**Product:** small six-axis industrial arm, 5 kg payload

**Who needs it and why**
- Builders of tube benders, presses and lathes want a loading arm to sell as part of their machines. They have little floor space and no robot specialists.
- We expect to sell 200 a year.

**Work**
- Payload 5 kg, its centre of mass up to 50 mm beyond the tool face and 50 mm off its axis.
- Reach 690 mm from the waist axis to the wrist centre.
- Waist sweep at least 300° in all.
- Waist and shoulder at least 160°/s, the other axes 200°/s.
- Repeatability ±0.05 mm.
- Two shifts a day.

**Size and mass**
- The fixed part stands within 320 × 320 mm; sockets and plugs at the rear may overhang.
- At most 50 kg, for a light hoist.

**Must fit**
- Machine top: four M12 threads on a 205 mm square.
- Grippers: ISO 9409-1-40-4-M6.
- Our drive cabinet: 200 V servo outputs, 24 V for brakes, 5 V encoder lines. Its cable ends in a 72-pole, size 16B hood for two latches.
- Two 4 mm air lines and eight signal wires, available near the wrist.

**Surroundings and safety**
- Indoors, 5 to 40 °C, with oil mist and metal dust; no washing down.
- No free loops of cable or hose outside the arm.
- No axis may move under load when power fails.
- No homing after a power cut.
- ISO 10218-1 applies.

**Cost**
- Build cost below 8,000 US dollars, without the cabinet.

**Our means**
- Own turning, milling, sheet-metal work and assembly. Within reach are foundries of every kind, forges, plastics and rubber moulders, extruders, platers, painters, board makers and the usual drive catalogues.

# The design

**What the arm must carry**

The worst case is the arm stretched level. The payload weighs 49 N. I budget 4.5 kg for the upper arm, 7.5 for the elbow, 4 for the forearm and 2.5 for the wrist, all to be weighed.

| Axis | Load, N m (estimate) | Rated / peak | Speed |
|---|---|---|---|
| J1 waist | inertia only | 137 / 333 | 180°/s |
| J2 shoulder | 49 × 0.77 = 38, links about 62: 100 | 137 / 333, capped at 137 | 180°/s |
| J3 elbow | 49 × 0.51 = 25, links about 22: 47 | 63 / 137 | 225°/s |
| J4 roll | 49 × 0.16 = 8, wrist 1: 9 | 22 / 43 | 225°/s |
| J5 bend | 9 | 19 / 44 | 225°/s |
| J6 flange | 49 × 0.05 = 2.5 | 5.4 / 18 | 360°/s |

Stretched, the arm and payload have about 8 kg m² about the waist. Rated torque gives 137 / 8 = 17 rad/s², so 180°/s takes 0.18 s before the rotor's inertia is added.

**Design decisions**

1. **Link lengths.** The shoulder stands 85 mm ahead of the waist and 345 above the foot's underside. The upper arm is 260 long; the forearm is 338, offset by 85. The wrist centre reaches 85 + 260 + √(338² + 85²) = 693.5 mm. The offset lets the roll drive reach back beside the elbow drive instead of running into it.

2. **Strain wave reducers on all axes.** A planetary gearhead costs less, but one arc minute of play at the waist moves a flange 794 mm away by 0.23 mm. The brief allows ±0.05. Ratios of 100, 80 and 50 give the speeds above at 3000 rpm, at J5 together with its belt.

3. **One drive for waist and shoulder.** Both have a 750 W servo motor and a housed size 32 reducer, whose crossed rollers carry the next link. This saves main bearings and a second design of adapter. The shoulder motor lies inside its drum: its rear end is at 106 mm from the middle plane, the drum's end at 109.

4. **A one-sided upper arm.** A fork round the 167 mm long elbow drum would need a second cheek and bearing in line with the first. One arm beside the drums needs neither, but the load twists it: about 19 kg hangs 0.137 m to one side, 26 N m. It is therefore a closed box with walls of about 4.5 to 6 mm. Two windows give access to the screws and hold the casting's core.

5. **Cables inside, hollow drives only where needed.** At the waist, the harness rolls in a loop in the 48 mm ring between pedestal and base wall. A hollow waist drive would be shorter to thread but dearer. The loop's 575 mm covers the longest way, 310° at a radius of 97 mm with about 190 mm of rise, or 558 mm. A rigid guard leads the harness to the shoulder axis. Elbow and roll have hollow reducers with frameless motors, since a loop there would hang outside.

6. **Six leads through the roll axis.** The size 17 hollow unit has a 19 mm bore. A stainless tube, 18 outside and 17 inside, keeps the leads off the rotor. J5 and J6 share one power and one encoder lead. The squares of the six diameters sum to 114; over 17² = 289, that fills 39%. The rest is room for twisting.

7. **A belt to the wrist bend.** A motor directly behind the J5 gear would end about 157 mm from the middle plane. Lying across the forearm with a 30 to 48 tooth belt, it lets the cover end at 75. The belt's 1.6 and the gear's 50 make 80. J6's motor sits in the wrist barrel.

8. **Stops that bend.** The waist, shoulder and elbow have rubber buffers 3 to 4° beyond their limits. Each stop also has a soft steel pin of 12 or 10 mm, which bends in a runaway and spares the casting. I estimate up to 24° of bend, still to be tested.

9. **Position without homing.** Multi-turn encoders are backed by one lithium cell, changed through a hatch at the rear. A 0.47 F capacitor bridges the change: at 0.3 mA it loses 0.6 V in a quarter of an hour.

10. **Sand casting for the housings.** Milling the base from a 270 × 250 × 240 block would start from 44 kg of aluminium. Pressure dies for seven castings would have only 200 sets a year to pay for them, and the five hollow ones need cores. Sand casting suits the price aim.

**Making**

- Base, turret, upper arm, elbow housing, forearm, belt and cheek covers: A356-T6, sand cast with draft, milled at seats and pads, painted.
- Table, wrist body, neck, adapters, motor flanges, stator housings, end shields, bearing cap, J3 cable tube: 6061, turned, then drilled or milled where needed.
- Tool flange, gear housing, trunnion, shafts, flexspline clamp: C45, turned. Stop block and dog: C45, milled from flat bar.
- Flat covers: 5052, laser cut. Brackets, motor plate and end washers: S235, laser cut, bent where needed. Trunnion shim and J4 cable tube: 304.
- Cable guard: two moulded halves in PA6-GF30. Its curved, split duct with collars can't be made from sheet; the moulds are a tooling cost to watch.
- Mouth rings and port bushes: acetal, turned or milled. Stop pads and buffers: NBR.
- Bought: motors, reducers, bearings, seals, belt drive, connector, clips, cell and screws.

**Assembly and service**

1. Build the motors onto their flanges and the two hollow drives on the bench.
2. Lower the J1 reducer into the base and fit its motor from below. Lay the harness in the base, clip it to floor and table, then add table and turret.
3. Fit the shoulder drive, then the upper arm.
4. Bolt the elbow, with both its drives, to the arm, then the forearm through the fork's root.
5. Slide the wrist body into the fork, fit the J5 gear, motor and belt, then the J6 drive and tool flange.
6. Draw the harness on through the arm, with the J5 and J6 plugs one after another, clip it on both sides of each further joint that it crosses, close the guard and covers, and set each encoder's zero at the marks.

**Check against the brief**

- Payload: to be tested. The drives' rated torque holds it at every axis, on estimated masses; castings, bearings and joints need a load test.
- Reach: met, 693.5 mm.
- Waist sweep: met, 330°.
- Speeds: met, 180°/s at waist and shoulder, at least 225°/s elsewhere.
- Repeatability: to be tested.
- Two shifts: harness life to be tested; the reducers' life has to be worked out from a work cycle.
- Standing area: met, 294 × 251 mm.
- Mass: estimated at 42 kg, to be weighed.
- Machine top: met, four M12 bolts on a 205 mm square.
- Cabinet: met on the 16B housing and latches; phases, brakes, encoders and signals take 24 + 10 + 14 + 8 = 56 of 72 poles. Does your cable give J1 and J2 two poles a phase, as planned?
- Tool face: met on its hole pattern. Threads are only 8 mm deep, the dowel hole 7, and screw seats leave six lands of the centring recess. Do your grippers' screws or dowels go deeper? Then the flange must be thicker.
- Air and signals: met, two 4 mm unions and an eight-pin socket on the forearm's top.
- Oil mist and temperature: missed at the base, otherwise to be tested. The 0.5 mm gap between table and base and the base's open 4 mm vent let mist and metal dust reach the encoder board; the gap needs a seal and the vent a filter. The guard's bush has 0.6 mm of play and alone would be no seal, so greased felt, 3 mm thick, lies in a groove of the bush and bears on the guard's nose. It is in two halves, pressed into those of the bush, since glue doesn't hold on acetal: the strip is 5 mm wide and the groove 4; a closed lip ring could be renewed only with the harness, which runs through it. The covers' sealant also fills the 0.4 mm joint between the bush's halves; it doesn't bond to acetal, so the test with oil mist must show whether it stays there.
- No outside loops: met as far as the forearm's sockets, missed beyond them; a gripper's hoses and wires have to cross J5 and J6 outside. Leading them inside takes a hollow J6 drive and a larger wrist: do you want that, or will a sleeve clipped to forearm, wrist and gripper do, with less turn at J6?
- Power failure: missed at J6, which has no brake; an off-centre tool can turn the flange. J1 to J5 have brakes, but J5's acts through the belt, so a torn belt would free it. The manual has the belt renewed once a year, after about 4000 hours at two shifts, with the wrist propped meanwhile and J5's zero set again at the marks. The belt's life is still to be tested. J6 needs a motor with a brake; the room for it, and for its brake cores in the roll axis, has to be worked out.
- No homing: met for about 8000 hours without power, by the cell's 2.4 Ah at 0.3 mA. Whether the encoders still count after the capacitor's 0.6 V loss has to be looked up.
- ISO 10218-1: to be assessed.
- Cost: not costed; quotes have to be added up against the 8,000 dollars. Sand castings, flat laser-cut covers, the repeated main drive and the solid waist drive serve it.

Trade-offs that remain:

- J4 to J6 have no hard stops; they rely on the controller.
- The shoulder may lean back beyond 72° only with the elbow folded at least 20°, by interlock; should that fail, the elbow's tail can strike the turret. The assessment to ISO 10218-1 must show whether stops are needed here and at J4 to J6.
- The J1 motor comes out through the foot, so the arm must leave its bench unless the bench is open below.
- Near +165° the waist loop may brush the J1 power lead. A clip must hold this 200 V lead clear of it. Its place has to be worked out, since the lead also needs its bow for drawing the connector plate 100 mm out.
- The harness has no connectors at the joints and is replaced whole, with turret and table lifted off.
- J2's peak torque exceeds the waist bearing's working moment, estimated at 313 N m, so the cabinet caps J2 at its rated 137 N m. Arm, payload and shoulder drive, about 31 kg at 85 mm, add 26 N m. The folded arm's push as it starts, at most about 460 N at 151 mm from the bearing, adds 70: 233 N m in all. The price is a slower start and stop: lifting the stretched arm leaves 37 N m for about 6 kg m², so 180°/s takes 0.5 s before the rotor's inertia is added. Stopping it by the motor on its way down takes as long and about 45° of swing, which the assessment to ISO 10218-1 must count. The cap doesn't bind J2's brake: for a power cut at speed, 100 times its torque has to replace the 137, the 70 grows in proportion, and a weaker one must be chosen if the sum passes 313.

The model that follows still lacks J6's brake, the J1 lead's clip, the waist's seal and the vent's filter. All must be in, and the way of the gripper's hoses settled, before the arm is released.

design.py (build123d, millimetres) builds the pieces and their assembly, and ends with product, the parts list, where each made piece names the folder of its shop programs. Its other words: bodies: what moves as one, the first standing still; joins: how the copies of a body hold; joints: a tree, each at 0 in the pose drawn; couples: gears, screws, belts and cables; cables: drawn only; order: each copy with the way it comes from, and how far; show: about six seconds of the product at work; stands: false if it is held, hung or bolted down; mounted: what a wall, door or bench holds; carries: the load of its use; yearly: how many are made in a year; spec: the ratings, loads, sizes and flows of such a product; drives: what moves each axis; tools: tool points with their payload; unit: two parts of one bought reducer or screw; tolerances: datums, sizes and fits that matter, by piece. Part 1 of 5:

FILE: design.py
"""Six-axis industrial arm: 5 kg payload, 690 mm reach to the wrist centre."""
import math
from dataclasses import dataclass
from functools import cache

from build123d import *


# ---------------------------------------------------------------- axes and pose
# Every link has its y along the shoulder axis and its z along the link. The arm faces -x.
J2_FORWARD, J2_HEIGHT = 85, 345
ARM_LENGTH = 260
FOREARM_OFFSET, FOREARM_LENGTH = 85, 338
FLANGE_REACH = 101
J2_LEAN, J3_FOLD, J5_BEND = 31, 81, 6
J1_SWING, J4_ROLL, J5_SWING, J6_ROLL = 165, 170, 115, 360
J2_LIMITS, J3_LIMITS = (-140, 80), (-160, 40)  # from upright and from straight; backward is positive
# The controller interlocks the two: J2 leans back beyond 72 only while J3 is folded 20 or more, so that the elbow's tail clears the turret.
# The three main axes have buffered hard stops 3 to 4 degrees beyond their limits; the wrist's axes end by the controller's limits.

# ---------------------------------------------------------------- shop sizes
DRAFT = 1
SLOPE = math.tan(math.radians(DRAFT))
FIT, WIDE_FIT = 0.03, 0.1  # off every pilot and spigot; the second where the bore is circled with an end mill
SEAT_PRESS, JOURNAL_PRESS = 0.02, 0.01  # interference at a bearing's outer and inner ring
SEAT_PLAY = 0.01  # at a bearing's ring that slides
PIN_PRESS = 0.02  # the reamer is so much under size for the stop's dowel in aluminium
BOND = 0.05  # glue line, on the diameter
LEAD_IN = 0.5
WALL = 6
PAD_STOCK = 2  # cast onto every pad that is faced
PITCH = {3: 0.5, 4: 0.7, 5: 0.8, 6: 1, 8: 1.25, 10: 1.5, 12: 1}  # the last is fine, for the panel fittings
CLEARANCE = {3: 3.4, 4: 4.5, 5: 5.5, 6: 6.6, 8: 9, 10: 11, 12: 13.5}
CAP_HEAD = {3: (5.5, 2.5), 4: (7, 3), 5: (8.5, 4), 6: (10, 5), 8: (13, 6), 10: (16, 8), 12: (18, 8)}  # head, key
COUNTERBORE = {3: 6.5, 4: 7.5, 5: 9.5, 6: 11, 8: 15, 12: 20}
SUNK_HEAD = 2.24  # ISO 10642, times the thread
COVER_T = 3
MARK, MARK_DEPTH = (3, 7), 2  # an axis stands at zero when a 3 mm gauge enters the notches on both sides of its seam

# ---------------------------------------------------------------- base
BASE_D, BASE_HEIGHT = 240, 240
BAND_D, BAND_Z, BAND_BORE = 246, 224, BASE_D - 2 * WALL
FOOT_SIDE, FOOT_CORNER, FOOT_BOLTS = 250, 25, 205
FOOT_T, FOOT_ROOT_T, FOOT_SEAT, FOOT_EDGE = 9.5, 13.5, 10.5, 2.5
FOOT_BOLT_L = 25  # into a steel bench
DATUM_X, DATUM_W = -129, 44
FLOOR_T, PEDESTAL_BLEND = 13, 6  # the floor carries the whole arm's tilting moment out of the pedestal
PEDESTAL_D, PEDESTAL_FLANGE, PEDESTAL_WINDOW = 132, 144, (36, 24, 104)  # window: wide, from, to
BOTTOM_D, BOTTOM_T, BOTTOM_RECESS, BOTTOM_PCD = 140, 2, 4, 126
BOX_X, BOX_W, BOX_HEIGHT = 137, 130, 162
PLATE_T, PLATE_H, PLATE_Z, PLATE_RIM = 6, 124, 100, 11
STOP_X, STOP_Z, STOP_SIZE, STOP_PITCH, STOP_PAD_T = -124, 227.5, (15, 32, 23), 18, 6
STOP_DOWEL = (8, 20)  # takes the blow
WAIST_MARK = 45  # degrees from the rear
# a hole in the floor, beyond the harness's track, is the driver's way to the turret's front screws
DRIVER_R, DRIVER_ANGLE, DRIVER_HOLE, DRIVER_RECESS = 99, 300, 20, (25, FLOOR_T - 3)
VENT_Z = 235
NAMEPLATE, LABEL, FOIL_T = (54, 9), (34, 20), 0.5

# ---------------------------------------------------------------- table and turret
TABLE_TOP, TABLE_RIM_T, TABLE_T, TABLE_D = 245, 4.5, 16, BAND_BORE - 4
TABLE_WEB, TABLE_EARTH = 13, (-37, -32)
RISER_R, RISER_ANGLE, RISER_D, RISER_EDGE = 88.5, 205, 40, 2  # the harness rises through the table here
TURRET_PCD, TURRET_ANGLES, DOWEL_ANGLE = 200, (-88, -52, -25, 25, 52, 88), 70
TABLE_DOWEL, DIAMOND_LAND = (8, 24), 1.6  # a round dowel places the turret on the table, and a diamond pin clocks it
DOWEL_POSITION = 0.025  # the zone that holds each of their holes
FRONT_ANGLES, FRONT_BOSS = (150, 180, 225), 22  # under the drum the screws come from below, the first two into bosses
DISC_T = 16
DRUM_Z = J2_HEIGHT - TABLE_TOP
DRUM_D, DRUM_BORE, DRUM_ENDS, DRUM_PCD = 157, 141, (-109, 82), 147
WEB_W, WEB_BLEND, GUSSET_X, GUSSET_SLOPE = 128, 5, 81, 51
GUSSET_POCKET, GUSSET_RIB_X, GUSSET_SILL = 17, 11.5, 22
PAD_SIDE, PAD_HOLES, DRUM_PAD_X = 46, 29, -166
ZERO_PAD_X, ZERO_PAD, ZERO_PLATE, ZERO_PITCH, ZERO_SLOT_Z = 125, (54, 22), (30, 18, 2), 20, 3
DOG_SEAT_X, DOG_PAD, DOG_HEAD, DOG_PITCH = 116, (122, 84), (10, 70), 54  # the dog's head is keyed in a slot
DOG_PIN_X, DOG_NOSE, DOG_THROAT, DOG_RELIEF = 135, 30, 5.5, (18, 4)  # its pin meets a pad at 168 degrees
LUG_X, LUG_Y, LUG_Z, LUG_START = -129, DRUM_ENDS[1] - 1, 21, 32
PORT_X, PORT_Z = -35, 16  # the harness leaves the turret here
GUARD_D, GUARD_WALL, GUARD_R, GUARD_DIP_Y = 30, 2, 59, 120
GUARD_PITCH, GUARD_LEAN, GUARD_FLANGE_T, GUARD_EAR, GUARD_LUG = 48, 20, 4, 11, (12, 8)
GUARD_COLLAR, GUARD_FLOAT = (36, 2.5), 0.5  # on its nose, at both ends of the arm's bush
J2_MARK, J3_MARK = (77, 45), (62.5, 75)  # radius, and degrees back from the link

# ---------------------------------------------------------------- upper arm
JOINT_GAP = 1
HUB_Y, ARM_INNER_Y, ARM_OUTER_Y = DRUM_ENDS[1] + JOINT_GAP, 118, 143
ARM_W, ARM_HUB_D, ARM_WAIST = 126, 156, 60
HUB_FLARE, ARM_EDGE = 27, 4
RIB_W, RIB_Y = 12, 96
ARM_WALL, ARM_FLOOR_Y, ARM_ROOF_Y, ARM_CREST_Y = 6, 122.5, 151, 156  # a closed box, whose outer side is raised at 45 degrees
ARM_WINDOW, ARM_WINDOW_RUN, ARM_LAP, ARM_COVER_T = 80, 30, 8, 2
STOP_LUG_W, STOP_LUG_Z = ((32, 38), (24, 30)), (86.5, ARM_LENGTH - 72)  # each lug's width at its top and its root
STOP_PIN_D, STOP_RELIEF, STOP_BOSS = (12, 10), ((22, 12), (18, 10)), (22, 125)  # for shoulder and elbow
STOP_PIN_L, STOP_PIN_OUT, PIN_NOSE, PIN_COLLAR, BUFFER, BUFFER_BORE = 48, 12, 10, 12, (16, 10), 9.5
LABEL_Z = 136
ARM_CLIP_Y, ARM_CLIP_Z, ARM_EARTH = 125, 48, (-19, 44)
ARM_PORT, PORT_SPLIT = GUARD_COLLAR[0] + 2, 0.4
BUSH_D, BUSH_BORE, BUSH_T, BUSH_PCD, BUSH_ANGLE = 58, GUARD_D + 0.6, 12, 48, 60
BUSH_FELT = (36, 4, 8)  # the felt's groove in the bush: diameter, from, to
GATE_FLAT = (ARM_HUB_D / 2 - 1, 126)  # from the axis, and from this y outward: the runner is milled off here

# ---------------------------------------------------------------- elbow housing
ELBOW_D, ELBOW_BORE, ELBOW_ENDS, ELBOW_PCD = 126, 114, (-85, 82), 118
BEAM_H, BEAM_W, BEAM_CORNER = 100, 110, 8
TAIL_Z, SEAM_Z, SEAM_GAP = -66, 132, 2
THROAT_R, THROAT_Z, ELBOW_BLEND = 30, 92, 6
ELBOW_WALL = 5
ELBOW_PAD_X, ELBOW_PAD_Y = -66, 8
ELBOW_LUG_Y = 67
ELBOW_LUGS = (((-13.3, 55), (4, 55), (3.5, 74, 2), (-13, 74, 2)), ((44, -37.7), (60, -51.4, 2), (61, -15), (50, -15)))
ELBOW_MOUTH, ELBOW_RIM, TAIL_WALL, TAIL_WINDOW = 111, 12, 9, (76, 94)
J3_BULKHEAD_T, J4_BULKHEAD_T = 14, 12
TAIL_SCREWS, ELBOW_EARTH, EARTH_LUG = (88, 98), (-36, -74, -36), (10, 12)
ELBOW_LOOP_R, ELBOW_LOOP_ANGLE, ELBOW_CLIP_Y, CLIP_LUG = 23.5, -26, -43, (18, 20, 8)  # the harness behind the J3 drive
J3_SOCKET_ANGLE = -20  # in line with the J3 power lead where it leaves the clip
TAB, TAB_Z = (20, 10, 2), 7

# ---------------------------------------------------------------- forearm and wrist
FOREARM_END = SEAM_Z + SEAM_GAP - FOREARM_LENGTH
CHEEK_IN, CHEEK_OUT = 39.5, 48
ROOT_Z, ROOT_FLAT, ROOT_RELIEF_Z, ROOT_BLEND, FORK_EDGE = -52, 21.5, -66.5, 5, 2
ROOT_BORE, ROOT_PLUG_D, ROOT_PLUG_Z, BRIDGE, PLUG_PITCH = 47, 50, (-53, -56), (12, 62, 4), 38
END_WALL, SIDE_WALL, FOREARM_EARTH = 11, 8, (-32, -125)
SIDE_COVER_T, SIDE_COVER_EDGE, SIDE_SKIN, SIDE_RIM = 8, 5, 3.5, 5
SIDE_SCREW_R, SIDE_SCREW_Z, SIDE_SCREW_SEAT = 45.5, (-135.5, -198.5), 4
TEARDROP_D, TEARDROP_Y = (80, 48), 75
MOTOR_WINDOW, FAR_WINDOW = (48, -165, -62), (80, -187, -72)  # wide, from, to
HOOD_D, HOOD_Y = (80, 80), 71  # the cheek cover is raised over the J6 leads
FOREARM_CLIP_Z, CLIP_POST_H, LEAD_POST_Z, LEAD_POST_H = -172, 32, -14.5, 50
USER_Z, UNION_Y = -128, 22  # signal socket and air unions on the forearm's top
BARREL_D, BARREL_HALF = 100, 38
BARREL_ROOM, BARREL_WALL = 52, (21, 27.5)
NECK_D, NECK_Z, NECK_BORE, NECK_FLOOR = 72, (34, 61), 55, 12
# Tool flange to ISO 9409-1-40-4-M6. Its hub lifts it over the screw heads of the reducer's bearing ring. The threads of the next size down
# would break into the seats of the reducer's six screws, and the rim is as thick as its blind holes need
TOOL_D, TOOL_PCD, TOOL_SCREW, TOOL_RECESS, TOOL_DOWEL, TOOL_T, TOOL_HUB_T = 50, 40, 6, (25, 6), 6, 13, 2
TOOL_THREAD, TOOL_DOWEL_DEPTH = 8, 7  # a tool's screws and dowel enter so far at most
LOW_HEAD, J6_MARK_ANGLE = 2.8, 30  # DIN 7984 M4

# ---------------------------------------------------------------- wrist bend drive; sizes run outward from the wrist centre
WRIST_BEARING, CAP_BEARING, CLAMP_BEARING = (50, 65, 7), (15, 24, 5), (8, 16, 5)
WRIST_BALL = 4
SPIGOT_START, CHEEK_BORE, CHEEK_FLANGE, CHEEK_PCD = 31, 62, 81, 72
TRUNNION_SEAT, TRUNNION_T, TRUNNION_BORE = 44.5, 3, 40
SHIM_T = 0.5  # picked in steps of 0.05, so that the wrist bearings have no end play
GEAR_FLANGE_T, GEAR_BORE = 3.5, 45
SPLINE_D, SPLINE_PCD, SPLINE_Z, SPLINE_PITCH_D = 60, 54, (48.5, 55), 43.2
BOSS_D, BOSS_T, BOSS_BORE, BOSS_PCD = 30, 3, 11, 23
BOSS_DOWEL, BOSS_DOWEL_DEPTH, BOSS_DOWEL_ANGLE = (3, 12), 4, 30
SPRING_PIN_WALL, SPRING_PIN_SLOT = 0.6, 0.36  # ISO 8752, as fitted
CLAMP_T, CAP_D, CAP_T, CAP_SKIRT = 10, 64, 6, 3
INPUT_PLAY = 0.2  # the input shaft's end play between clamp and cap
INPUT_D, INPUT_FLAT, INPUT_KEY_Z = 10, 4, 48
BELT_PITCH, BELT_W, BELT_TEETH, PULLEY_TEETH = 3, 6, 96, (30, 48)
BELT_CENTRES = 85.06  # gives the belt its 288
PULLEY_Z, PULLEY_FACE, PULLEY_FLANGE_T, PULLEY_WEB = 61.5, 7, 0.8, 5
MOTOR_PLATE, MOTOR_SEAT_DEPTH, MOTOR_SLOTS, SLOT_TRAVEL = (74, 44, 4), 3, (60, 24), 4

# ---------------------------------------------------------------- connector and board
# Heavy-duty connector size 16B: screws on 103 x 32, cut-out 86 x 35
CONNECTOR_AT, CONNECTOR, CONNECTOR_FLANGE = (-22, -2), (43, 93, 29), (113.5, 4.5)
CONNECTOR_SCREWS, CONNECTOR_CUTOUT = (32, 103), (35, 86)
HOOD_H, HOOD_TOP = 74, (38, 70)
BOARD, BOARD_AT, BOARD_SCREWS, BOARD_STAND = (44, 80, 1.6), (28, -9), (36, 72), 20
CELL, CELL_X, CELL_PEG = (14.5, 50.5), -11, (2.64, 6, 23.24)  # the holder's two pegs: diameter, across, along
CELL_WINDOW, HATCH, HATCH_PITCH = (22, 60), (28, 78, 2), 70  # the cell is changed from outside
PLATE_UNIONS, FITTING_HOLE = ((16, 40), (40, 40)), 12.2
LOOP_R, LOOP_CLAMP, BASE_EARTH = 97, 60, (76.5, 15)  # the harness round the pedestal, and the earth screw's radius and angle


@dataclass(frozen=True)
class Servo:
    """AC servo motor. The flange face is z = 0, the shaft points up and the plugs along +x."""
    frame: float
    flange_t: float
    stator: float  # lengths of the three sections
    brake: float
    encoder: float
    pilot: float
    pcd: float
    screw: int
    screws: int
    collar: tuple  # diameter and length, under the seal
    shaft: tuple
    key: tuple  # square and length
    end_screw: int
    plug: tuple

    @property
    def length(self):
        return self.stator + self.brake + self.encoder

    @property
    def key_z(self):
        return self.shaft[1] - 3 - self.key[1] / 2

    @property
    def plug_z(self):
        """Power plug, encoder plug."""
        return (self.plug[2] + 1) / 2 - self.stator, -self.stator - self.brake - (self.plug[2] + 1) / 2


@dataclass(frozen=True)
class CupUnit:
    """Housed strain wave reducer. The flange's motor face is z = 0 and the output looks up."""
    pitch_d: float
    flange: tuple  # diameter and height, like the next three
    body: tuple
    output: tuple
    pilot: tuple
    pcd: float
    screw: int
    screws: int
    out_pcd: float
    out_screw: int
    out_angles: tuple
    bore: float
    hub: tuple  # diameter, from, to
    cup_z: float  # the cup's floor
    ring: tuple  # O-rings behind the flange and on the output
    out_ring: tuple


@dataclass(frozen=True)
class HollowDrive:
    """Hollow strain wave unit with a frameless motor, brake and encoder behind it. The seat is z = 0 and the output looks up."""
    flange: tuple  # diameter and height, like the next two
    body: tuple
    output: tuple
    pcd: float
    out_pcd: float
    screw: int
    bore: float
    end_pcd: float
    stator: tuple  # outside, bore, stack
    coil: float  # height of the end windings
    shoulder: float
    rotor_bore: float
    bearing: tuple
    brake_d: float
    tube_wall: float
    tube_collar: float = 0  # a wall that is too thin for the mouth rings' grooves is so much thicker at both ends

    tube_d = property(lambda s: s.bore - 1)
    tube_bore = property(lambda s: s.tube_d - 2 * s.tube_wall)
    tube_end_d = property(lambda s: s.tube_d + 2 * s.tube_collar)
    stub_d = property(lambda s: s.bore + 5)
    case_d = property(lambda s: s.body[0] - 1)
    stub_z = property(lambda s: -s.body[1] - 12)
    stack_z = property(lambda s: s.stub_z - 2 - s.coil)
    shield_z = property(lambda s: s.stack_z - s.stator[2] - s.coil - 4)
    brake_z = property(lambda s: s.shield_z - SHIELD_T)
    race_z = property(lambda s: s.brake_z + BRAKE_NOSE + RACE_FLOAT)
    encoder_z = property(lambda s: s.brake_z - BRAKE_L)
    end_z = property(lambda s: s.encoder_z - ENCODER_L)
    ring_z = property(lambda s: s.encoder_z - 1.5 - CODE_RING_T)
    ring_bore = property(lambda s: s.bore + 3)
    ring_d = property(lambda s: s.brake_d - 16)
    groove_x = property(lambda s: s.stator[0] / 2 + 0.3)


@dataclass(frozen=True)
class Clip:
    """Rubber-lined steel P-clip to DIN 3016. It stands on z = 0, with its bundle along y and its screw toward +x."""
    d: float
    width: float
    screw: int
    band: float = 0.8
    liner: float = 1.5

    reach = property(lambda s: s.d / 2 + 8)
    height = property(lambda s: s.d / 2 + s.liner + s.band)
    legs = property(lambda s: 2 * s.band + 0.2)
    overall = property(lambda s: s.width + 2.4)


@dataclass(frozen=True)
class Bracket:
    """Steel angle for a clip. Its foot lies on z = 0 toward +y, and its leg stands on y = 0."""
    t: float
    width: float
    foot_holes: tuple  # from the leg's outside
    leg_hole: float
    screw: int


# Catalogue sizes of the drives
SHIELD_T, BRAKE_L, BRAKE_NOSE, ENCODER_L, CODE_RING_T, RACE_FLOAT = 11, 22, 2, 12, 6, 0.5
MOUTH_GRIP, MOUTH_LIP, MOUTH_PLAY, MOUTH_SKIRT, MOUTH_SLITS = 5, 3, 0.05, 0.8, (8, 2)  # slits: count and width
MOUTH_BARB, TUBE_GROOVE = (0.35, 1.1), (0.4, 1.3)  # depth and length
LEAD_NOTCH, MOTOR_SOCKET, SOCKET_GROOVE = (8, 9), (6, 10, 14), 10.5
SERVO_750 = Servo(80, 8, 86, 30, 24, 70, 90, 5, 4, (20, 14), (19, 42), (6, 20), 6, (12, 18, 16))
SERVO_100 = Servo(40, 5, 56, 24, 16, 30, 46, 4, 2, (9, 4), (8, 25), (3, 10), 3, (7, 10, 7))
SERVO_50 = Servo(40, 5, 42, 0, 16, 30, 46, 4, 2, (9, 8), (8, 25), (3, 10), 3, (4, 10, 7))
UNIT_32 = CupUnit(81.3, (138, 12), (113, 41), (80, 45), (90, 5), 125, 6, 12, 55, 10,
                  tuple(range(0, 360, 45)), 26, (32, -10, 18.5), 24, (94, 2), (32, 1.5))
UNIT_14 = CupUnit(35.6, (73, 7), (56, 26), (31, 27), (38, 2), 65, 4, 6, 23, 4,
                  tuple(range(30, 360, 60)), 11, (14, -4, 13.5), 16, (45, 1.5), (13, 1))
J3 = HollowDrive((115, 9), (90, 27.5), (76, 21), 102, 57, 4, 29, 79, (70, 51, 18), 5, 66, 40, (35, 47, 7), 70, 1.5)
# The bore of J4's thin-walled cable tube is coated with PTFE, so that the greased leads slide in it as they twist
J4 = HollowDrive((84, 7), (64, 28.5), (54, 20), 74, 40, 3, 19, 56.5, (50, 35, 14), 4, 47, 26, (25, 37, 7), 50, 0.5, TUBE_GROOVE[0])
ADAPTER_T, ADAPTER_SPIGOT, SEAT_T = 24, (112, 3), 14
MOTOR_FLANGE, MOTOR_FLANGE_PCD, MOTOR_RING = (106, 13), 98, (83, 1.5)  # the wave generator passes through the O-ring's bore
SHAFT_SEAL, SEAL_Z = (20, 35, 7), -18.3
WASHER_32, WASHER_14 = (25, 3), (10.5, 1.5)
J2_DRIVE_Y, J3_SEAT_Y, J4_SEAT_Z = 58, 72, 116
J2_WEB_T, J3_WEB_T = 12, 10
J1_DRIVE_Z = TABLE_TOP - TABLE_WEB - UNIT_32.output[1]
PEDESTAL_TOP, J2_SEAT_Y = J1_DRIVE_Z - ADAPTER_T, J2_DRIVE_Y - ADAPTER_T
J2_OUTPUT_Y, J3_OUTPUT_Y = J2_DRIVE_Y + UNIT_32.output[1], J3_SEAT_Y + J3.output[1]
J4_OUTPUT_Z = J4_SEAT_Z + J4.output[1] - FOREARM_LENGTH

# Every lead is clipped on both sides of each joint that it crosses. A clip is 1 to 1.8 smaller than its bundle, so that its rubber grips
BASE_CLIP, ARM_CLIP, FOREARM_CLIP, WRIST_CLIP = Clip(20, 12, 5), Clip(17, 12, 5), Clip(11, 12, 5), Clip(8, 9, 4)
TABLE_BRACKET, LEAD_BRACKET = Bracket(3, 14, (15, 27), 15, 5), Bracket(2, 9, (11.5,), 10.5, 4)

# ---------------------------------------------------------------- where the links stand
UP, DOWN = (Align.CENTER, Align.CENTER, Align.MIN), (Align.CENTER, Align.CENTER, Align.MAX)
TO_FAR, TO_NEAR = Rot(-90, 0, 0), Rot(90, 0, 0)  # turn z onto +y, -y
TO_BACK, TO_FRONT, FLIP = Rot(0, 90, 0), Rot(0, -90, 0), Rot(180, 0, 0)  # onto +x, -x, -z
BENCH_Z = FOOT_BOLT_L - FOOT_SEAT  # the tips of the foot bolts stand on z = 0
BASE = Pos(0, 0, BENCH_Z)
TURRET = BASE * Pos(0, 0, TABLE_TOP)
DRUM = Pos(-J2_FORWARD, 0, DRUM_Z)  # in the turret
ARM = TURRET * DRUM * Rot(0, J2_LEAN, 0)
ELBOW = ARM * Pos(0, 0, ARM_LENGTH) * Rot(0, -J3_FOLD, 0)
FOREARM = ELBOW * Pos(FOREARM_OFFSET, 0, FOREARM_LENGTH)
WRIST = FOREARM * Rot(0, -J5_BEND, 0)
PLATE = Location(Plane((BOX_X, 0, PLATE_Z), x_dir=(0, 1, 0), z_dir=(1, 0, 0)))  # in the base


# ---------------------------------------------------------------- sketches and holes
def at_y(y):
    """The plane across the shoulder axis at y: its x and y are the link's x and z, and it faces -y."""
    return Plane.XZ.offset(-y)


def outline(corners, plane=Plane.XY):
    """A closed polygon. A third number on a corner rounds it."""
    with BuildSketch() as sketch:
        Polygon(*[corner[:2] for corner in corners], align=None)
        for x, y, radius in [corner for corner in corners if len(corner) == 3]:
            fillet(sketch.vertices().sort_by_distance((x, y, 0))[0], radius)
    face = sketch.sketch.face()
    return plane * (face if face.normal_at().Z > 0 else -face)


def panel(u0, u1, v0, v1, radius=0, plane=Plane.XY):
    """A rectangle between two u and two v, with rounded corners."""
    return outline([(u, v, radius) if radius else (u, v) for u, v in ((u0, v0), (u1, v0), (u1, v1), (u0, v1))], plane)


def profile(*corners):
    """The half section of a round piece as (radius, z), from corners (diameter, z). A third number chamfers a corner."""
    points, out = [Vector(corner[0] / 2, corner[1]) for corner in corners], []
    for k, corner in enumerate(corners):
        if len(corner) == 3:
            out += [points[k] + (other - points[k]).normalized() * corner[2] for other in (points[k - 1], points[(k + 1) % len(points)])]
        else:
            out.append(points[k])
    return [(round(point.X, 4), round(point.Y, 4)) for point in out]


def turn(points, place=Location(), mode=Mode.ADD):
    """Revolves a half section about the z of place."""
    revolve(place * outline(points, Plane.XZ), Axis(place), mode=mode)


def round_bar(d, z0, z1, place=Location(), mode=Mode.ADD):
    """A cylinder from z0 up to z1 of place."""
    with Locations(place * Pos(0, 0, z0)):
        Cylinder(d / 2, z1 - z0, align=UP, mode=mode)


def seat(d, z0, z1, place=Location()):
    """Cuts a bore from its floor z0 up to its mouth z1, with a lead-in."""
    turn([(0, z0), (d / 2, z0), (d / 2, z1 - LEAD_IN), (d / 2 + LEAD_IN, z1), (0, z1)], place, Mode.SUBTRACT)


def face_off(face, across, along):
    """Cuts a pad flat."""
    with Locations(face):
        Box(across, along, 2 * PAD_STOCK, align=UP, mode=Mode.SUBTRACT)


def notch(place):
    """Cuts a zero mark across an edge, along the x of place."""
    extrude(place * key_outline(MARK), -MARK_DEPTH, mode=Mode.SUBTRACT)


def rim_mark(radius, angle, face):
    """The place of a zero mark on the end of a drum or hub."""
    return Rot(0, angle, 0) * level(radius) * face * Rot(0, 0, 90)


def polar(radius, angle):
    return radius * math.cos(math.radians(angle)), radius * math.sin(math.radians(angle))


def spots(face, points):
    """Places on a face, whose z points out of the metal."""
    return [face * Pos(x, y) for x, y in points]


def circle(face, pcd, count, start=0):
    return spots(face, [polar(pcd / 2, start + 360 * k / count) for k in range(count)])


def grid(face, across, along):
    return spots(face, [(x * across / 2, y * along / 2) for x in (-1, 1) for y in (-1, 1)])


def pair(face, apart):
    """Two places along the face's y."""
    return spots(face, [(0, -apart / 2), (0, apart / 2)])


@dataclass(frozen=True)
class Holes:
    """Like holes: the piece is cut by them, the programs drill them and the screws stand in them."""
    kind: str  # drill, ream or tap
    places: list
    d: float
    depth: float
    through: bool = True
    counterbore: tuple = None  # diameter, depth
    countersink: float = None
    run_out: float = 3  # pitches of core hole under a blind thread

    @property
    def core(self):
        """Diameter and depth of the drill that goes before a tap or a reamer."""
        if self.kind == "ream":
            return round(self.d - 0.2, 1), self.depth + 0.6
        return round(self.d - PITCH[self.d] + 0.01, 1), self.depth + (0 if self.through else self.run_out * PITCH[self.d])


def tapped(places, d, depth, through=False, **more):
    return Holes("tap", places, d, depth, through, **more)


def clearance(places, screw, depth, sunk=0):
    """Through holes for a screw, its head sunk so deep."""
    return Holes("drill", places, CLEARANCE[screw], depth, counterbore=(COUNTERBORE[screw], sunk) if sunk else None)


def countersunk(places, screw, depth):
    return Holes("drill", places, CLEARANCE[screw], depth, countersink=SUNK_HEAD * screw)


def drill(*patterns):
    for holes in patterns:
        with Locations(*holes.places):
            Cylinder(holes.d / 2, holes.depth, align=DOWN, mode=Mode.SUBTRACT)
            if holes.kind != "drill" and not holes.through:
                Cylinder(holes.core[0] / 2, holes.core[1], align=DOWN, mode=Mode.SUBTRACT)
            if holes.counterbore:
                Cylinder(holes.counterbore[0] / 2, holes.counterbore[1], align=DOWN, mode=Mode.SUBTRACT)
            if holes.countersink:
                Cone(0, holes.countersink / 2, holes.countersink / 2, align=DOWN, mode=Mode.SUBTRACT)


def threads(*patterns):
    """Tapped holes, as the product lists them."""
    return [{"male": False, "d": holes.d, "pitch": PITCH[holes.d], "from": tuple(place.position),
             "to": tuple((place * Pos(0, 0, -holes.depth)).position)}
            for holes in patterns if holes.kind == "tap" for place in holes.places]


def level(z):
    return Pos(0, 0, z)


def under(z):
    return Pos(0, 0, z) * FLIP


def far(y):
    return Pos(0, y, 0) * TO_FAR


def near(y):
    return Pos(0, y, 0) * TO_NEAR


# ================================================================ the castings' outsides
def edges_where(builder, test):
    """The edges that pass a test all along."""
    return [edge for edge in builder.edges() if all(test(edge @ share) for share in (0, 0.3, 0.6, 1))]


@cache
def base_skin():
    """The mould parts on y = 0."""
    half, crown = FOOT_SIDE / 2, FOOT_SIDE / 2 * (1 + SLOPE)
    plan = [corner for side in (1, -1) for corner in ((side * crown, 0), (side * half, side * half, FOOT_CORNER),
                                                      (-side * half, side * half, FOOT_CORNER))]
    with BuildPart() as base:
        turn([(0, 0), (175, 0), (175, FOOT_T), (BASE_D / 2, FOOT_ROOT_T, 9), (BASE_D / 2, BAND_Z - 11, 30),
              (BAND_D / 2, BAND_Z), (BAND_D / 2, BASE_HEIGHT), (0, BASE_HEIGHT)], Rot(0, 0, 45))
        extrude(outline(plan), BASE_HEIGHT, mode=Mode.INTERSECT)
        fillet(edges_where(base, lambda p: FOOT_T - 1 < p.Z < 20 and (max(abs(p.X), abs(p.Y)) > half - 0.1 or math.hypot(p.X, p.Y) > 140)), FOOT_EDGE)
        # datum pad at the foot's front
        extrude(panel(DATUM_X, -110, -5, FOOT_ROOT_T - 2, 2, at_y(0)), DATUM_W / 2, both=True, taper=DRAFT)
        # rear box
        extrude(panel(90, BOX_X + 5, -5, BOX_HEIGHT + 1.5, plane=at_y(0)), BOX_W / 2, both=True, taper=DRAFT)
        # boss under the stop block
        with BuildSketch(at_y(0)):
            with Locations((STOP_X + 10, STOP_Z - 2)):
                Circle(12.5)
        extrude(amount=STOP_SIZE[1] / 2 + 3, both=True, taper=DRAFT)
        extrude(panel(-150, BOX_X, -150, 150), BASE_HEIGHT, mode=Mode.INTERSECT)
    return base.part


def gusset_top(z, inset=0):
    """The x of the gussets' sloping back at a height."""
    return GUSSET_X - (z - DISC_T) / math.tan(math.radians(GUSSET_SLOPE)) - inset / math.sin(math.radians(GUSSET_SLOPE))


@cache
def turret_skin():
    """The mould parts on y = 0. The origin lies on the waist axis, on the table."""
    rim, crest = BAND_D / 2, DRUM_Z + 45
    drum = [(0, DRUM_ENDS[0]), *[(DRUM_D / 2 - abs(y) * SLOPE, y) for y in (DRUM_ENDS[0], 0, DRUM_ENDS[1])], (0, DRUM_ENDS[1])]
    # pockets in the gussets behind their upright rib, and before it on the side without the harness
    behind, before = GUSSET_RIB_X + 2.5, GUSSET_RIB_X - 2.5
    peak = DISC_T + (gusset_top(DISC_T, WALL) - behind) * math.tan(math.radians(GUSSET_SLOPE))
    with BuildPart() as pockets:
        for side in (-1, 1):
            face = at_y(side * WEB_W / 2)
            extrude(outline([(behind, GUSSET_SILL, 3), (gusset_top(GUSSET_SILL, WALL), GUSSET_SILL, 2), (behind, peak, 3)], face),
                    side * GUSSET_POCKET, taper=2 * DRAFT)
        extrude(outline([(-28, GUSSET_SILL, 3), (before, GUSSET_SILL, 3), (before, DRUM_Z - 8, 3), (-28, DRUM_Z - 8)], at_y(-WEB_W / 2)),
                -GUSSET_POCKET, taper=2 * DRAFT)
        turn([(r and r + WEB_BLEND + 0.5, y) for r, y in drum], DRUM * TO_FAR, Mode.SUBTRACT)
    with BuildPart() as turret:
        # disc, and the web that runs back into the gussets
        extrude(panel(-rim - 5, rim + 5, -5, DISC_T, plane=at_y(0)), rim + 1, both=True, taper=DRAFT)
        extrude(outline([(-rim - 5, -5), (gusset_top(-5), -5), (gusset_top(crest), crest), (-rim - 5, crest)], at_y(0)),
                WEB_W / 2, both=True, taper=DRAFT)
        round_bar(BAND_D, 0, crest + 1, mode=Mode.INTERSECT)
        # shoulder drum, blended into the web
        turn(drum, DRUM * TO_FAR)
        fillet([edge for edge in edges_where(turret, lambda p: abs(math.hypot(p.X + J2_FORWARD, p.Z - DRUM_Z) - DRUM_D / 2) < 1.5
                                             and abs(p.Y) < WEB_W / 2 + 1) if abs(edge.center().Y) > 1
                and abs(edge.tangent_at(0.5).Y) < 0.999], WEB_BLEND)
        add(pockets.part, mode=Mode.SUBTRACT)
        # notch for the cable guard
        extrude(panel(PORT_X - 33, PORT_X + 23, -1, DISC_T + 1, plane=at_y(WEB_W / 2)), -rim, taper=-DRAFT, mode=Mode.SUBTRACT)
        extrude(panel(DRUM_PAD_X - PAD_STOCK, -150, DRUM_Z - PAD_SIDE / 2, DRUM_Z + PAD_SIDE / 2, plane=at_y(0)),
                PAD_SIDE / 2, both=True, taper=DRAFT)
        # lugs that the arm's buffer meets at 144 degrees forward and 83 back
        extrude(panel(LUG_X, -100, LUG_Z, LUG_Z + 22, 2, at_y(0)), -LUG_Y, taper=DRAFT)
        extrude(panel(-15, 9, DRUM_Z - 16, DRUM_Z + 3, 2, at_y(45)), 45 - LUG_Y, taper=DRAFT)
        # pads of the zero plate and the dog
        extrude(panel(-ZERO_PAD_X - PAD_STOCK, -110, -5, ZERO_PAD[1], plane=at_y(0)), ZERO_PAD[0] / 2, both=True, taper=DRAFT)
        extrude(panel(105, DOG_PAD[0], -5, DISC_T - 1, plane=at_y(0)), DOG_PAD[1] / 2, both=True, taper=DRAFT)
        split(bisect_by=Plane.XY)
    return turret.part


def arm_plan(inset=0):
    with BuildSketch() as plan:
        with Locations((0, ARM_LENGTH / 2)):
            SlotCenterToCenter(ARM_LENGTH, ARM_W - 2 * inset, rotation=90)
        Circle(ARM_HUB_D / 2 - inset)
        fillet(plan.vertices().filter_by_position(Axis.Y, 10, 100), ARM_WAIST + inset)
    return plan.sketch


ARM_HUBS = ((Location(), ARM_HUB_D / 2), (level(ARM_LENGTH), ARM_W / 2))


@cache
def arm_skin():
    """The mould parts where its outer side begins to rise. The origin lies on the shoulder axis."""
    with BuildPart() as relief:
        extrude(panel(-100, 100, -100, ARM_LENGTH + 100, plane=at_y(ARM_INNER_Y)), 50)
        for hub, r in ARM_HUBS:
            turn([(0, HUB_Y - 1), (r - 0.5, HUB_Y - 1), (r + 2, ARM_INNER_Y, HUB_FLARE), (r + 40, ARM_INNER_Y),
                  (r + 40, ARM_OUTER_Y), (0, ARM_OUTER_Y)], hub * TO_FAR, Mode.SUBTRACT)
    rib = [(RIB_W / 2 + 16, ARM_INNER_Y + 2), (RIB_W / 2 + 16, ARM_INNER_Y + 0.5), (RIB_W / 2 + 1, ARM_INNER_Y - 0.5, 8), (RIB_W / 2, RIB_Y, 3)]
    with BuildPart() as arm:
        extrude(at_y(ARM_OUTER_Y) * arm_plan(), ARM_OUTER_Y - HUB_Y, taper=DRAFT)
        add(relief.part, mode=Mode.SUBTRACT)
        fillet(edges_where(arm, lambda p: abs(p.Y - ARM_INNER_Y) < 0.01 and abs(p.X) > ARM_W / 2 - 1), ARM_EDGE)
        extrude(at_y(ARM_OUTER_Y) * arm_plan(), ARM_OUTER_Y - ARM_CREST_Y, taper=45)
        # middle rib, which rises to a lug for a stop pin at each end
        extrude(outline([*rib, *[(-x, y, *radius) for x, y, *radius in rib[::-1]]], Plane.XY.offset(70)), ARM_LENGTH - 125)
        for z, (top, root), inward, ramp in zip(STOP_LUG_Z, STOP_LUG_W, (1, -1), (2, 24)):
            for y, width, run in ((HUB_Y, top, 0), (ARM_INNER_Y + 1, root, ramp)):
                with BuildSketch(at_y(y)):
                    with Locations((0, z + inward * (run / 2 - 1))):
                        SlotCenterToCenter(4 + run, width, rotation=90)
            loft()
    return arm.part


BEAM_LOW, BEAM_HIGH = FOREARM_OFFSET - BEAM_H / 2, FOREARM_OFFSET + BEAM_H / 2


def beam_growth(z):
    """The elbow's box has its size at the seam, and grows by the draft toward z = 0."""
    return (SEAM_Z - abs(z)) * SLOPE


def elbow_box(inset=0):
    """The box on the drum, with the throat that blends the two; inset gives the room in it."""
    low, reach, corner = BEAM_LOW - beam_growth(THROAT_Z) + inset, THROAT_R + inset, max(BEAM_CORNER - inset, 5)
    centre = Vector(low - reach, THROAT_Z)
    inside, tail = centre * (1 - reach / centre.length), TAIL_Z + inset
    top = {z: BEAM_HIGH + beam_growth(z) - inset for z in (tail, 0, SEAM_Z)}
    half = {z: BEAM_W / 2 + beam_growth(z) - inset for z in top}
    with BuildPart() as box:
        with BuildSketch(at_y(0)):
            with BuildLine():
                Polyline(inside, (0, 30), (0, 0), (top[0] + 5, 0), (top[0] + 5, SEAM_Z), (BEAM_LOW + inset, SEAM_Z), (low, THROAT_Z))
                RadiusArc((low, THROAT_Z), inside, reach)
            make_face()
        extrude(amount=BEAM_W, both=True)
        loft([panel(-20, top[z], -half[z], half[z], corner, Plane.XY.offset(z)) for z in (0, SEAM_Z)], mode=Mode.INTERSECT)
        fillet([edge for edge in box.edges() if abs(edge.center().Y) > half[SEAM_Z] - 1
                and 10 < edge.center().X < 50 and 1 < edge.center().Z < SEAM_Z - 1], corner)
        loft([panel(x, top[z], -half[z], half[z], corner, Plane.XY.offset(z)) for x, z in ((0, 0), (BEAM_LOW - 3 + inset, tail))])
    return box.part


@cache
def elbow_skin():
    """The mould parts on z = 0. The origin lies on the elbow axis."""
    # lugs that the arm's buffer meets 3 degrees beyond both ends of the range
    with BuildPart() as lugs:
        for lug in ELBOW_LUGS:
            extrude(outline(lug, at_y(LUG_Y)), 20)
        extrude(panel(-100, 100, ELBOW_LUG_Y - 1, 100), 80, both=True, taper=DRAFT, mode=Mode.INTERSECT)
    with BuildPart() as elbow:
        add(elbow_box())
        round_bar(ELBOW_D, *ELBOW_ENDS, TO_FAR * Rot(0, 0, 180))
        fillet(edges_where(elbow, lambda p: abs(math.hypot(p.X, p.Z) - ELBOW_D / 2) < 0.05 and abs(p.Y) < BEAM_W / 2 + 5), ELBOW_BLEND)
        extrude(panel(ELBOW_PAD_X - PAD_STOCK, -50, ELBOW_PAD_Y - PAD_SIDE / 2 - 1, ELBOW_PAD_Y + PAD_SIDE / 2 + 1),
                PAD_SIDE / 2 + 1, both=True, taper=DRAFT)
        add(lugs.part)
    return elbow.part


def forearm_side(inset=0):
    with BuildSketch() as side:
        Circle(BEAM_H / 2 - inset)
        Rectangle(BEAM_H - 2 * inset, -FOREARM_END - inset, align=(Align.CENTER, Align.MAX))
    return side.sketch


def fork_gap():
    """The room between the cheeks. Its root slopes back, so that the neck can swing."""
    root = ((0, ROOT_Z), (ROOT_FLAT, ROOT_Z - 0.5), (BEAM_H / 2 + 5, ROOT_RELIEF_Z - 2.2))
    with BuildPart() as gap:
        for x, z in sorted({(side * x, z) for x, z in root for side in (-1, 1)}):
            half = CHEEK_IN + abs(x) * SLOPE
            with BuildSketch(Plane.YZ.offset(x)):
                add(outline([(-half, z, ROOT_BLEND), (half, z, ROOT_BLEND), (half, 60), (-half, 60)]))
        loft(ruled=True)
    return gap.part


@cache
def forearm_skin():
    """The mould parts on x = 0. The origin is the wrist centre."""
    with BuildPart() as forearm:
        extrude(at_y(0) * forearm_side(), CHEEK_OUT, both=True)
        add(fork_gap(), mode=Mode.SUBTRACT)
        fillet(edges_where(forearm, lambda p: abs(p.Y) < CHEEK_OUT - 1 and p.Z > ROOT_RELIEF_Z - 1
                           and math.hypot(p.X, max(p.Z, 0)) > BEAM_H / 2 - 0.01), FORK_EDGE)
    return forearm.part


def teardrop(ends, inset=0, apart=BELT_CENTRES):
    big, small = (d / 2 - inset for d in ends)
    lean = math.degrees(math.asin((big - small) / apart))
    (x1, y1), (x2, y2) = polar(big, -lean), polar(small, -lean)
    with BuildSketch() as drop:
        with BuildLine():
            ThreePointArc((x1, y1), (0, big), (-x1, y1))
            Line((-x1, y1), (-x2, y2 - apart))
            ThreePointArc((-x2, y2 - apart), (0, -small - apart), (x2, y2 - apart))
            Line((x2, y2 - apart), (x1, y1))
        make_face()
    return drop.sketch


def raised(belt):
    """The two end diameters and the height of what stands on a side cover."""
    return (TEARDROP_D, TEARDROP_Y - CHEEK_OUT - SIDE_COVER_T) if belt else (HOOD_D, HOOD_Y - CHEEK_OUT - SIDE_COVER_T)


@cache
def side_cover_skin(belt):
    """A side cover of the forearm on its sealing face, z = 0, raised over the belt or the J6 leads."""
    ends, height = raised(belt)
    with BuildPart() as cover:
        extrude(forearm_side(), SIDE_COVER_T, taper=2 * DRAFT)
        fillet(cover.faces().sort_by(Axis.Z)[-1].edges().sort_by(Axis.Y)[1:], SIDE_COVER_EDGE)
        extrude(level(SIDE_COVER_T) * teardrop(ends), height, taper=4 * DRAFT)
        fillet(cover.faces().sort_by(Axis.Z)[-1].edges(), 4)
        fillet(cover.faces().filter_by(Plane.XY).sort_by(Axis.Z)[-2].inner_wires()[0].edges(), 2)
    return cover.part


# ================================================================ base
def output_places(unit, face):
    return spots(face, [polar(unit.out_pcd / 2, angle) for angle in unit.out_angles])


def clip_screw(clip, place):
    return place * Pos(clip.reach, 0)


FLOOR_CLIP = Rot(0, 0, LOOP_CLAMP) * Pos(LOOP_R, 0, FLOOR_T) * Rot(0, 0, 180)
FLOOR_EARTH = Rot(0, 0, BASE_EARTH[1]) * Pos(BASE_EARTH[0], 0, FLOOR_T)
PLATE_SCREWS = [(x * (BOX_W - PLATE_RIM) / 2, y * (PLATE_H - PLATE_RIM) / 2) for x in (-1, 1) for y in (-1, 0, 1)]
FOOT_HOLES = clearance(grid(under(0), FOOT_BOLTS, FOOT_BOLTS), 12, FOOT_ROOT_T)
FOOT_SEATS = Holes("drill", grid(level(FOOT_ROOT_T), FOOT_BOLTS, FOOT_BOLTS), COUNTERBORE[12], FOOT_ROOT_T - FOOT_SEAT, through=False)
FOOT_DOWELS = Holes("ream", spots(under(0), [(-75, -112), (75, -112)]), 8, FOOT_ROOT_T)
PEDESTAL_TAPS = tapped(circle(level(PEDESTAL_TOP), UNIT_32.pcd, UNIT_32.screws, 15), UNIT_32.screw, 11)
BOTTOM_TAPS = tapped(circle(under(BOTTOM_RECESS), BOTTOM_PCD, 4, 45), 3, 7)
FLOOR_TAPS = (tapped([clip_screw(BASE_CLIP, FLOOR_CLIP) * under(-FLOOR_T)], BASE_CLIP.screw, FLOOR_T, through=True),
              tapped([FLOOR_EARTH * under(-FLOOR_T)], 4, FLOOR_T, through=True))
BOX_TAPS = tapped(spots(PLATE, PLATE_SCREWS), 4, 7.5)
STOP_FACE = Pos(STOP_X, 0, STOP_Z) * TO_FRONT
STOP_TAPS, STOP_BORE = tapped(pair(STOP_FACE, STOP_PITCH), 6, 11, through=True), Holes("ream", [STOP_FACE], STOP_DOWEL[0] - PIN_PRESS, 11)
VENT = Holes("drill", [Pos(0, 0, VENT_Z) * near(-BAND_D / 2)], 4, 12)
DRIVER_WAY = Holes("drill", [Pos(*polar(DRIVER_R, DRIVER_ANGLE)) * under(0)], DRIVER_HOLE, FLOOR_T, counterbore=DRIVER_RECESS)
BASE_HOLES = (FOOT_HOLES, FOOT_SEATS, FOOT_DOWELS, PEDESTAL_TAPS, BOTTOM_TAPS, *FLOOR_TAPS, BOX_TAPS, STOP_TAPS, STOP_BORE, VENT, DRIVER_WAY)
WAIST_EDGE = Rot(0, 0, WAIST_MARK) * Pos(BAND_D / 2, 0)
BASE_MARK, TABLE_MARK = WAIST_EDGE * level(BASE_HEIGHT), WAIST_EDGE * under(-TABLE_RIM_T)
BOX_MOUTH = (BOX_W - 2 * PLATE_RIM, PLATE_H - 2 * PLATE_RIM)

@cache
def base_room(stock=0):
    """The hollow of the base: a ring for the harness loop, round a pedestal for the J1 drive"""
    inner, tube, collar = BAND_BORE / 2, PEDESTAL_D / 2, PEDESTAL_TOP - SEAT_T
    bore, top = ADAPTER_SPIGOT[0] / 2 - 2, PEDESTAL_TOP + stock
    wide, low, high = PEDESTAL_WINDOW
    with BuildPart() as room:
        turn([(0, -stock), (tube - WALL, -stock), (tube - WALL, collar - 6), (bore, collar), (bore, top),
              (PEDESTAL_FLANGE / 2, top), (PEDESTAL_FLANGE / 2, collar, 3), (tube, collar - 10, 5),
              (tube, FLOOR_T, PEDESTAL_BLEND), (inner, FLOOR_T, 4), (inner, BASE_HEIGHT + stock), (0, BASE_HEIGHT + stock)])
        extrude(panel(-wide / 2, wide / 2, low, high, 8, Plane.YZ.offset(tube - 15)), 20)
        # the rear box and its mouth
        extrude(panel(WALL - BOX_W / 2, BOX_W / 2 - WALL, FLOOR_T + 4, BOX_HEIGHT - WALL, 4, Plane.YZ.offset(85)), BOX_X - PLATE_RIM - 85)
        extrude(Plane(PLATE) * panel(-BOX_MOUTH[0] / 2, BOX_MOUTH[0] / 2, -BOX_MOUTH[1] / 2, BOX_MOUTH[1] / 2, 4, Plane.XY.offset(stock)),
                -PLATE_RIM - 2 - stock)
    return room.part


def make_base():
    with BuildPart() as base:
        add(base_skin())
        add(base_room(), mode=Mode.SUBTRACT)
        seat(ADAPTER_SPIGOT[0], PEDESTAL_TOP - SEAT_T - 3, PEDESTAL_TOP)
        round_bar(BOTTOM_D + 1, 0, BOTTOM_RECESS, mode=Mode.SUBTRACT)
        face_off(STOP_FACE, 40, 60)
        notch(BASE_MARK)
        drill(*BASE_HOLES)
    return base.part


def flat_piece(face, thickness, *patterns):
    """A plate on z = 0 with its holes."""
    with BuildPart() as plate:
        extrude(face, thickness, dir=(0, 0, 1))
        drill(*patterns)
    return plate.part


def disc(d):
    with BuildSketch() as sketch:
        Circle(d / 2)
    return sketch.sketch


def rectangle(across, along, radius=0):
    return panel(-across / 2, across / 2, -along / 2, along / 2, radius)


def make_bottom_cover():
    return flat_piece(disc(BOTTOM_D), BOTTOM_T, clearance(circle(level(BOTTOM_T), BOTTOM_PCD, 4, 45), 3, BOTTOM_T))


CONNECTOR_TAPS = tapped(grid(Pos(*CONNECTOR_AT, PLATE_T), *CONNECTOR_SCREWS), 4, PLATE_T, through=True)
BOARD_TAPS = tapped(grid(Pos(*BOARD_AT, PLATE_T), *BOARD_SCREWS), 3, PLATE_T, through=True)
UNION_HOLES = Holes("drill", spots(level(PLATE_T), PLATE_UNIONS), FITTING_HOLE, PLATE_T)
PLATE_BOLTS = clearance(spots(level(PLATE_T), PLATE_SCREWS), 4, PLATE_T)
CELL_AT = Pos(BOARD_AT[0] - CELL_X, BOARD_AT[1])
HATCH_TAPS = tapped(pair(CELL_AT * level(PLATE_T), HATCH_PITCH), 3, PLATE_T, through=True)
PLATE_HOLES = (PLATE_BOLTS, CONNECTOR_TAPS, BOARD_TAPS, UNION_HOLES, HATCH_TAPS)


def make_connector_plate():
    with BuildPart() as plate:
        extrude(rectangle(BOX_W, PLATE_H, 2), PLATE_T)
        extrude(Pos(*CONNECTOR_AT) * rectangle(*CONNECTOR_CUTOUT, 2), PLATE_T, mode=Mode.SUBTRACT)
        extrude(CELL_AT * rectangle(*CELL_WINDOW, 4), PLATE_T, mode=Mode.SUBTRACT)
        drill(*PLATE_HOLES)
    return plate.part


def make_cell_hatch():
    return flat_piece(rectangle(*HATCH[:2], 4), HATCH[2], clearance(pair(level(HATCH[2]), HATCH_PITCH), 3, HATCH[2]))


STOP_HOLES = clearance(pair(level(STOP_SIZE[2]), STOP_PITCH), 6, STOP_SIZE[2], sunk=7)
STOP_SOCKET = Holes("ream", [under(0)], STOP_DOWEL[0], STOP_DOWEL[1] / 2 + 1, through=False)
DOG_HOLES = clearance(pair(Pos(DOG_HEAD[0], 0, DISC_T / 2) * TO_BACK, DOG_PITCH), 8, DOG_HEAD[0])
DOG_BORE = Holes("ream", [Pos(DOG_PIN_X - DOG_SEAT_X, 0) * under(0)], STOP_PIN_D[0], DISC_T, counterbore=DOG_RELIEF)


def make_stop_block():
    return flat_piece(rectangle(*STOP_SIZE[:2], 1), STOP_SIZE[2], STOP_HOLES, STOP_SOCKET)


def stop_pad_outline():
    high, out = STOP_SIZE[0] / 2, STOP_SIZE[2] / 2
    return outline([(-high + 1, out), (-high, 2 - out / 2), (-high + 3, -out + 1), (high - 3, -out + 1), (high, 2 - out / 2), (high - 1, out)])


def make_stop_pad():
    return flat_piece(stop_pad_outline(), STOP_PAD_T)


def both_sides(*corners):
    """An outline from its half on the side of +y."""
    return outline([*corners, *[(x, -y, *radius) for x, y, *radius in corners[::-1]]])


def dog_head():
    thick, half = DOG_HEAD[0], (DOG_HEAD[1] - WIDE_FIT) / 2
    return both_sides((0, half, 1), (thick, half, 1), (thick, DOG_NOSE / 2, DOG_THROAT), (DOG_PIN_X - DOG_SEAT_X + DOG_NOSE / 2, DOG_NOSE / 2, 12))


def make_stop_dog():
    """Carries the waist's stop pin. The origin lies under the middle of its seat"""
    return flat_piece(dog_head(), DISC_T, DOG_HOLES, DOG_BORE)


def make_zero_plate():
    """Its slots are open to the lower edge."""
    wide, high, thick = ZERO_PLATE
    with BuildPart() as plate:
        with BuildSketch():
            RectangleRounded(high, wide, 1)
            with Locations(*pair(Pos(ZERO_SLOT_Z - high / 2, 0), ZERO_PITCH)):
                SlotCenterToCenter(high, CLEARANCE[4], mode=Mode.SUBTRACT)
        extrude(amount=thick)
    return plate.part


def make_zero_tab():
    return flat_piece(rectangle(TAB[1], TAB[0], 1), TAB[2], clearance([level(TAB[2])], 3, TAB[2]))


def foot_holes(size):
    return clearance(spots(level(size.t), [(0, y) for y in size.foot_holes]), size.screw, size.t)


def leg_tap(size):
    return tapped([level(size.leg_hole) * TO_NEAR], size.screw, size.t, through=True)


def bracket(size):
    """Bent with an inside radius of one thickness"""
    t, half = size.t, size.width / 2
    foot, leg = size.foot_holes[-1] + half, size.leg_hole + half
    with BuildPart() as angle:
        extrude(outline([(0, 0, 2 * t), (foot, 0), (foot, t), (t, t, t), (t, leg), (0, leg)], Plane.YZ), half, both=True)
        fillet(angle.edges().filter_by(Axis.Z).group_by(Axis.Y)[-1] + angle.edges().filter_by(Axis.Y).group_by(Axis.Z)[-1], half - 1)
        drill(foot_holes(size), leg_tap(size))
    return angle.part


def on_bracket(clip, size):
    """The place of a clip on a bracket's leg."""
    return leg_tap(size).places[0] * Pos(-clip.reach, 0)


def make_table_bracket():
    return bracket(TABLE_BRACKET)


def make_lead_bracket():
    return bracket(LEAD_BRACKET)


def make_nameplate():
    return flat_piece(rectangle(*NAMEPLATE, 1), FOIL_T)


def make_arm_label():
    return flat_piece(rectangle(*LABEL, 1), FOIL_T)


# ================================================================ table and turret
def turret_places(face, angles=TURRET_ANGLES):
    return [Pos(*polar(TURRET_PCD / 2, angle)) * face for angle in angles]


def dowel_places(face):
    return spots(face, [polar(TURRET_PCD / 2, side * DOWEL_ANGLE) for side in (-1, 1)])


TABLE_PROFILE = profile((0, 0), (BAND_D, 0, 1), (BAND_D, -TABLE_RIM_T, 0.5), (TABLE_D, -TABLE_RIM_T), (TABLE_D, -TABLE_T, 1),
                        (UNIT_32.output[0], -TABLE_T, LEAD_IN), (UNIT_32.output[0], -TABLE_WEB), (0, -TABLE_WEB))
TABLE_BOLTS = clearance(output_places(UNIT_32, level(0)), UNIT_32.out_screw, TABLE_WEB)
TABLE_TAPS = tapped(turret_places(level(0)), 8, TABLE_T, through=True)
TABLE_DOWELS = Holes("ream", dowel_places(level(0)), TABLE_DOWEL[0], TABLE_DOWEL[1] / 2, through=False)
TABLE_EARTH_TAP = tapped([Pos(*TABLE_EARTH)], 4, 8.5)
RISER = Rot(0, 0, RISER_ANGLE) * Pos(RISER_R, 0)
TABLE_FOOT = RISER * Pos(-BASE_CLIP.reach, BASE_CLIP.height, -TABLE_T) * Rot(0, 180, 0)  # the bracket, whose clip hangs under the riser
BRACKET_TAPS = tapped(spots(TABLE_FOOT, [(0, y) for y in TABLE_BRACKET.foot_holes]), TABLE_BRACKET.screw, 10)
FRONT_BOLTS = clearance(turret_places(under(-TABLE_T), FRONT_ANGLES), 8, TABLE_T)
TABLE_HOLES = (TABLE_BOLTS, TABLE_TAPS, FRONT_BOLTS, TABLE_DOWELS, TABLE_EARTH_TAP, BRACKET_TAPS)


def turned_piece(points, *patterns):
    """A round piece about z with its holes."""
    with BuildPart() as piece:
        turn(points)
        drill(*patterns)
    return piece.part


def make_table():
    mouth = RISER_D + 2 * RISER_EDGE
    with BuildPart() as table:
        turn(TABLE_PROFILE)
        turn(profile((0, 0), (mouth, 0), (RISER_D, -RISER_EDGE), (RISER_D, RISER_EDGE - TABLE_T), (mouth, -TABLE_T), (0, -TABLE_T)),
             RISER, Mode.SUBTRACT)
        notch(TABLE_MARK)
        drill(*TABLE_HOLES)
    return table.part


TURRET_GRIP, TURRET_WASHER = 6.5, (8.4, 16, 1.6)
GUARD_FACE = Pos(PORT_X, 0, PORT_Z) * far(WEB_W / 2) * Rot(0, 0, -GUARD_LEAN)
TURRET_BOLTS = clearance(turret_places(under(0)), 8, DISC_T)
TURRET_SEATS = Holes("drill", turret_places(level(DISC_T)), TURRET_WASHER[1] + 1, DISC_T - TURRET_GRIP, through=False)
FRONT_TAPS = tapped(turret_places(under(0), FRONT_ANGLES[:2]), 8, 14.5), tapped(turret_places(under(0), FRONT_ANGLES[2:]), 8, DISC_T, through=True)
TURRET_DOWELS = Holes("ream", dowel_places(under(0)), TABLE_DOWEL[0], DISC_T)
J2_TAPS = tapped(circle(DRUM * far(J2_SEAT_Y), UNIT_32.pcd, UNIT_32.screws, 15), UNIT_32.screw, SEAT_T, through=True)
DRUM_TAPS = tapped(circle(DRUM * near(DRUM_ENDS[0]), DRUM_PCD, 4), 3, 6)
DRUM_PAD, ZERO_FACE = Pos(DRUM_PAD_X, 0, DRUM_Z) * TO_FRONT, Pos(-ZERO_PAD_X, 0, 8) * TO_FRONT
DOG_FACE, DOG_SLOT_DEPTH = Pos(DOG_SEAT_X, 0, DISC_T / 2) * TO_BACK, BAND_D / 2 - DOG_SEAT_X
ZERO_FLAT = (-11, 26, -LUG_START, LUG_START, 4.5)  # it faces the pad, and the front lug, which is cast from the parting on
DRUM_MARK = DRUM * rim_mark(*J2_MARK, far(DRUM_ENDS[1]))
DRUM_PAD_TAPS = tapped(grid(DRUM_PAD, PAD_HOLES, PAD_HOLES), 5, 6)
ZERO_TAPS = tapped(pair(ZERO_FACE, ZERO_PITCH), 4, 10, through=True)
DOG_TAPS = tapped(pair(DOG_FACE, DOG_PITCH), 8, 17.5)
GUARD_TAPS = tapped(circle(GUARD_FACE, GUARD_PITCH, 2), 4, WALL + 0.5, through=True)
TURRET_HOLES = (TURRET_BOLTS, TURRET_SEATS, *FRONT_TAPS, TURRET_DOWELS, J2_TAPS, DRUM_TAPS, DRUM_PAD_TAPS, ZERO_TAPS, DOG_TAPS, GUARD_TAPS)
J2_MOUTH = UNIT_32.flange[0] + 1
